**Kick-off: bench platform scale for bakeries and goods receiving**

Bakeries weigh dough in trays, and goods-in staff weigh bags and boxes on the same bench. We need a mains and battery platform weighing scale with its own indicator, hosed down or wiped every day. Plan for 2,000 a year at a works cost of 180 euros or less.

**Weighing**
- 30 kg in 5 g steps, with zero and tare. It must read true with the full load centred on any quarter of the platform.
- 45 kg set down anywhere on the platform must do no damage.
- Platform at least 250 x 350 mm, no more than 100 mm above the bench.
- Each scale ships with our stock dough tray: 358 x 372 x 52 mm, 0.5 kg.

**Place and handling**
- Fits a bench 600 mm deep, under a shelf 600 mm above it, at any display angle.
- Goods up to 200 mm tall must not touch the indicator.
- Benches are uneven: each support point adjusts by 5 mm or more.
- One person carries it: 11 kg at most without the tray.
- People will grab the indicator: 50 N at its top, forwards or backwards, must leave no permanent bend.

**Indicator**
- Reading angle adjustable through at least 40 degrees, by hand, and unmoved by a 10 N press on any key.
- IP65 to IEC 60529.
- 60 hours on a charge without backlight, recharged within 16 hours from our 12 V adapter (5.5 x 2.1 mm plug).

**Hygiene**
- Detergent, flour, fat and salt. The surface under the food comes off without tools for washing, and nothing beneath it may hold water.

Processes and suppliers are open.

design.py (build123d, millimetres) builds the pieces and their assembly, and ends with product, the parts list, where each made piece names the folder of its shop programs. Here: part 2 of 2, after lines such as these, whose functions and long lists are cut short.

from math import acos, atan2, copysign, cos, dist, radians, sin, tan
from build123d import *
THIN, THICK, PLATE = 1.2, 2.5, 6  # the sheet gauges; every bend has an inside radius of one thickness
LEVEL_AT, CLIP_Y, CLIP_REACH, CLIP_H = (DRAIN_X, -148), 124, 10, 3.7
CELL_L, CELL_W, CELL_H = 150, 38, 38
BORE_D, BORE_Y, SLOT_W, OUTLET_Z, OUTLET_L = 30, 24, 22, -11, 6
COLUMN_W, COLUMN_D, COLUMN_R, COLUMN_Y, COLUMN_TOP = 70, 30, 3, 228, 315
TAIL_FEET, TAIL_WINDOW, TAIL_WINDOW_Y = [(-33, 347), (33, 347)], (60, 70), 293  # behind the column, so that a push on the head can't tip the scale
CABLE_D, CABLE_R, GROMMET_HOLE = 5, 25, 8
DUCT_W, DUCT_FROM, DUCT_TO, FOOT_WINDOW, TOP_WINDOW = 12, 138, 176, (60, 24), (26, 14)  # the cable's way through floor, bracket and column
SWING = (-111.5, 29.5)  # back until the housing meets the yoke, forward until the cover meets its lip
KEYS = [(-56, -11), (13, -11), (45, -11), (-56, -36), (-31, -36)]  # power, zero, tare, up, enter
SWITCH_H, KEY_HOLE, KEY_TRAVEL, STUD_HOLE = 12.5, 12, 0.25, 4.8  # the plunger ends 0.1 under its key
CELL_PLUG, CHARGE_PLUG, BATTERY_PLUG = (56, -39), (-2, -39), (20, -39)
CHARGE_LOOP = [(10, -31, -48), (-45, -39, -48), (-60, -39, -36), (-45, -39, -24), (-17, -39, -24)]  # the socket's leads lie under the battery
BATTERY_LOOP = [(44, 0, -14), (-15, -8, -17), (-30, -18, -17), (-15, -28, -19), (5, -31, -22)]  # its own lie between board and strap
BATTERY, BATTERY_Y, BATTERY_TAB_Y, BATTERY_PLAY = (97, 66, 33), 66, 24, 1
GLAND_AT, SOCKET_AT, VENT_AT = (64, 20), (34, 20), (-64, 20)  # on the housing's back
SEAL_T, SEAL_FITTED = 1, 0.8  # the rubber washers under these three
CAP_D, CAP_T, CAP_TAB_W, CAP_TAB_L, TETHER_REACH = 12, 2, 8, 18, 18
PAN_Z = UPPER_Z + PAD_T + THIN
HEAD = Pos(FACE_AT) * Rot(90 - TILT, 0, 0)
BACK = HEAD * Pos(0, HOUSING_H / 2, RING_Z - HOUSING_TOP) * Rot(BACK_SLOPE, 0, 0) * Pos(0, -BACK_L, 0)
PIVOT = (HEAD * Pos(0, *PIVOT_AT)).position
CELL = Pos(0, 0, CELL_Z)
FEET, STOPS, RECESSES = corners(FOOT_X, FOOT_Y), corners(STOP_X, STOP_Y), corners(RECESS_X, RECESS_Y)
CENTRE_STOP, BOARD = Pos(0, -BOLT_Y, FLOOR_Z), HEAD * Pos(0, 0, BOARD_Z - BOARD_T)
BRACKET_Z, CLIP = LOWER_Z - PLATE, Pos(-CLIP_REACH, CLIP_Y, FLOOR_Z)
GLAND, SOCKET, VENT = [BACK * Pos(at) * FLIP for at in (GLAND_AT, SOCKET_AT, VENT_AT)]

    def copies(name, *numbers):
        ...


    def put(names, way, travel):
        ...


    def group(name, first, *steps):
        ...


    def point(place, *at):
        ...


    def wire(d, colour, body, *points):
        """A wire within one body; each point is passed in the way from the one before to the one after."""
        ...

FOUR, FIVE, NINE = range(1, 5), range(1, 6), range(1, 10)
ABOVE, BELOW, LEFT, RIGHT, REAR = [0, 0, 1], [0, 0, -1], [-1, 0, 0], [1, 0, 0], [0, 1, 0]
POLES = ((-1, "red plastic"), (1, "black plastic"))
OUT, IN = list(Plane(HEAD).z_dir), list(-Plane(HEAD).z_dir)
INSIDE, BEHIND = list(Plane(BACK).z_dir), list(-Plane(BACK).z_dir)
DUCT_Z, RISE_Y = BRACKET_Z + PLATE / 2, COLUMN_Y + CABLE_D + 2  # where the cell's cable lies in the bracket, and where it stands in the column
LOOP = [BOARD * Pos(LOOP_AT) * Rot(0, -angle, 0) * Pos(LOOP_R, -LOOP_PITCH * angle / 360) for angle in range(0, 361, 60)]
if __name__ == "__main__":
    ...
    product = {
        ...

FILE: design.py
        "joints": [
            {"name": "lift pan", "type": "slide", "on": "base", "moves": "pan", "at": [0, 0, PAN_Z], "axis": ABOVE, "range": [0, 70], "comes_out": True},
            {"name": "lift tray", "type": "slide", "on": "pan", "moves": "tray", "at": [0, 0, PAN_Z], "axis": ABOVE, "range": [0, 90], "loose": True},
            {"name": "uncap", "type": "slide", "on": "head", "moves": "cap", "at": point(SOCKET, 0, 0), "axis": BEHIND, "range": [0, 10], "comes_out": True},
            {"name": "tilt", "type": "hinge", "on": "base", "moves": "head", "at": list(PIVOT), "axis": RIGHT, "range": list(SWING),
             "after": {"knob 1": 90, "knob 2": 90}, "holds_by": ["Friction washer-1", "Yoke-1"]},
            *[{"name": f"knob {n}", "type": "screw", "on": "head", "moves": f"knob {n}", "at": list(PIVOT), "axis": way, "pitch": 1, "range": [0, 3600], "comes_out": True}
              for n, way in ((1, LEFT), (2, RIGHT))],
            *[{"name": f"level {n}", "type": "screw", "on": "base", "moves": f"foot {n}", "at": [*at, 0], "axis": BELOW, "pitch": 1.25, "range": [0, 5040],
               "lifted": True, "comes_out": True, "holds_by": [f"Foot nut-{n}", "Lower frame-1"]} for n, at in zip(FOUR, FEET)],
            *[{"name": f"level {n}", "type": "screw", "on": "base", "moves": f"foot {n}", "at": [*at, 0], "axis": BELOW, "pitch": 1.25, "range": [0, 5040],
               "lifted": True, "comes_out": True, "holds_by": [f"Foot nut-{n}", "Column bracket-1"]} for n, at in zip((5, 6), TAIL_FEET)],
            *[{"name": f"key {n}", "type": "slide", "on": "head", "moves": f"key {n}", "at": point(HEAD, *at), "axis": IN, "range": [0, KEY_TRAVEL]}
              for n, at in zip(FIVE, KEYS)],
        ],
        "stops": [{"joint": "tilt", "at": at, "between": [copy, "Yoke-1"]} for at, copy in zip(SWING, ("Housing-1", "Cover-1"))],
        "order": [
            {"put": ["Lower frame-1"]},
            put(copies("Weld nut", *FOUR) + copies("Stop nut", *FOUR) + copies("Clinch nut", *FOUR), ABOVE, 30), put("Clip nut-1", BELOW, 20),
            put("Backing plate-1, Stop plate-1", ABOVE, 30), put(copies("Channel", 1, 2), ABOVE, 30),
            put("Centre stop-1", BELOW, 30), put("Jam nut-5", BELOW, 30),
            put(copies("Corner stop", *FOUR), ABOVE, 30),
            put("Bubble level-1, Cable clip-1", ABOVE, 30), put("Clip screw-1", ABOVE, 30),
            # each foot is moulded round its stem's head, not pushed on
            *[step for n in FOUR for step in (group(f"foot {n}", f"Foot stem-{n}", put(f"Foot-{n}", BELOW, 30), put(f"Foot nut-{n}", ABOVE, 30)), put(f"@foot {n}", BELOW, 40))],
            put("Spacer-1", ABOVE, 50), put("Load cell-1", ABOVE, 50), put(copies("Cell bolt", *FOUR), BELOW, 50),
            group("upper frame", "Upper frame-1", put("Backing plate-2", BELOW, 30), put(copies("Upper channel", 1, 2), BELOW, 30)),
            put("Spacer-2", ABOVE, 30), put("@upper frame", ABOVE, 40), put(copies("Cell bolt", 5, 6, 7, 8), ABOVE, 50),
            put(copies("Jam nut", *FOUR), BELOW, 30),  # locked from below, while a key through the upper frame holds each stop at its gap
            put(copies("Pan pad", *NINE), ABOVE, 10),
            group("column", "Column-1", put("Top plate-1", ABOVE, 20), put("Column bracket-1", BELOW, 20)),
            # the cell's cable is drawn through the open column, then through the yoke's grommet, before each is screwed on
            put("@column", REAR, 80), put(copies("Washer", *FOUR), BELOW, 10), put(copies("Column screw", *FOUR), BELOW, 30),
            *[step for n in (1, 2) for step in (group(f"foot {n + 4}", f"Tail foot-{n}", put(f"Foot nut-{n + 4}", ABOVE, 30)), put(f"@foot {n + 4}", BELOW, 40))],
            group("yoke", "Yoke-1", put("Yoke grommet-1", ABOVE, 20)), put("@yoke", ABOVE, 20), put(copies("Yoke screw", 1, 2), ABOVE, 30),
            group("ring", "Housing ring-1", put(copies("Cover stud", *FOUR), IN, 20)),
            group("strap", "Battery strap-1", put("Battery pad-1", BEHIND, 40)),
            group("keypad", "Window-1", put("Keypad-1", OUT, 10), put("Window tape-1", IN, 10)),
            group("board", "Main board-1", put("Display-1", OUT, 20), *[put(f"Key switch-{n}, Key plunger-{n}", OUT, 20) for n in FIVE]),
            group("cover", "Cover-1", put(copies("Standoff", *FIVE), OUT, 20), put("@keypad", OUT, 10), put("@board", IN, 30), put(copies("Board screw", *FIVE), IN, 20)),
            group("head", "Housing-1", put(copies("Strap stud", 1, 2), BEHIND, 20), put("Pivot boss-1", LEFT, 30), put("Pivot boss-2", RIGHT, 30), put("@ring", OUT, 20),
                  put("Gland seal-1, Gland seal-2, Socket seal-1", BEHIND, 10), put("Cable gland-1, Vent-1, Charging socket-1", BEHIND, 30),
                  {"put": ["Gland nut-1", "Gland nut-2", "Socket nut-1"], "path": [list(Vector(INSIDE) * 15), list(Vector(OUT) * 80)]}, put("Socket cap-1", BEHIND, 10),
                  put("Battery-1", INSIDE, 90), put("@strap", INSIDE, 90), put(copies("Strap nut", 1, 2), INSIDE, 90), put("Gasket-1", OUT, 20)),
            put("@head", ABOVE, 130), put(copies("Friction washer", 1, 2), ABOVE, 110),
            put("Knob washer-1", LEFT, 20), put("Knob-1", LEFT, 30), put("Knob washer-2", RIGHT, 20), put("Knob-2", RIGHT, 30),
            put("@cover", OUT, 40), put(copies("Cover nut", *FOUR), OUT, 20),  # once the cell's cable is through the gland and wired
            put("Pan-1", ABOVE, 70), put("Tray-1", ABOVE, 70),
        ],
        "show": [{"move": {"lift tray": 90, "knob 1": 180, "knob 2": 180}, "seconds": 0.8}, {"move": {"tilt": -55}, "seconds": 0.9}, {"move": {"tilt": 20}, "seconds": 0.9},
                 {"move": {"tilt": 0}, "seconds": 0.4}, {"move": {"knob 1": 0, "knob 2": 0}, "seconds": 0.5},
                 {"move": {"key 1": KEY_TRAVEL}, "seconds": 0.2}, {"move": {"key 1": 0}, "light": True, "seconds": 0.3},
                 {"move": {"lift tray": 0}, "seconds": 1},
                 {"move": {"key 3": KEY_TRAVEL}, "seconds": 0.2}, {"move": {"key 3": 0}, "seconds": 0.5}],

        "cables": [
            # every lead to the board has a service loop, so that the cover can be tipped face down to wire it or to change the battery
            # the shielded four-core cell cable: through its clip and the frame's floor, along the bracket's slot, up the column, behind the lip and the right arm, to the board
            {"d": CABLE_D, "finish": "black rubber", "through": [
                ["base", point(CELL, 0, CELL_L / 2 + OUTLET_L, OUTLET_Z), REAR], *[["base", point(CLIP, CLIP_REACH, y, CLIP_H), REAR] for y in (-5, 10)],
                ["base", [0, DUCT_TO - CABLE_D, DUCT_Z], REAR], ["base", [0, RISE_Y - CABLE_R, DUCT_Z], REAR], ["base", [0, RISE_Y, DUCT_Z + CABLE_R], ABOVE],
                ["base", [0, COLUMN_Y, COLUMN_TOP - PLATE], ABOVE], ["base", [0, COLUMN_Y, COLUMN_TOP + 4], ABOVE], ["base", [20, COLUMN_Y + 16, COLUMN_TOP + 11], [1, 0.6, 0]],
                ["base", [64, PIVOT.Y + 34, COLUMN_TOP + 7], [1, 0.8, 0]], ["base", [100, PIVOT.Y + 52, COLUMN_TOP + 26], [0.5, 0.6, 1]],
                ["base", [100, PIVOT.Y + 76, COLUMN_TOP + 58], [-0.6, 0.4, 1]],
                ["head", point(BACK, *GLAND_AT, -24), INSIDE], ["head", point(BACK, *GLAND_AT, 10), INSIDE],
                *[["head", point(at, 0, 0), list(Plane(at).z_dir)] for at in LOOP], ["head", point(BOARD, *CELL_PLUG, 0), OUT]]},
            *[wire(1.5, colour, "head", point(SOCKET, 2 * side, 0, SEAL_FITTED - 13), *[point(BOARD, x, y - 2 * side, z) for x, y, z in CHARGE_LOOP],
                   *[point(BOARD, CHARGE_PLUG[0] + 1.25 * side, CHARGE_PLUG[1], z) for z in (-14, 0)]) for side, colour in POLES],
            *[wire(1.5, colour, "head", point(BACK, BATTERY[0] / 2 + 6, BATTERY_Y + BATTERY_TAB_Y * side, THIN + BATTERY[2] / 2),
                   point(BACK, BATTERY[0] / 2 + 12, BATTERY_Y + BATTERY_TAB_Y * side, BATTERY[2]), *[point(BOARD, x, y, z - 1.5 * side) for x, y, z in BATTERY_LOOP],
                   *[point(BOARD, BATTERY_PLUG[0] + side, BATTERY_PLUG[1], z) for z in (-14, 0)]) for side, colour in POLES],
            # the cap's tether, from the ring under the socket
            {"d": 1.5, "finish": "black rubber", "through": [
                ["head", point(SOCKET, CAP_D / 2, 0, SEAL_FITTED), RIGHT], ["head", point(SOCKET, TETHER_REACH, 0, 3), BEHIND],
                ["cap", point(SOCKET, CAP_D / 2, 0, SEAL_FITTED + 3 + CAP_T / 2), LEFT]]},
        ],
        "carries": [{"on": ["Pan-1"], "newtons": 300}],
        "spec": {"volts": 12, "watts": 4, "ip": 65, "run_hours": 70, "grams": 13100},
    }
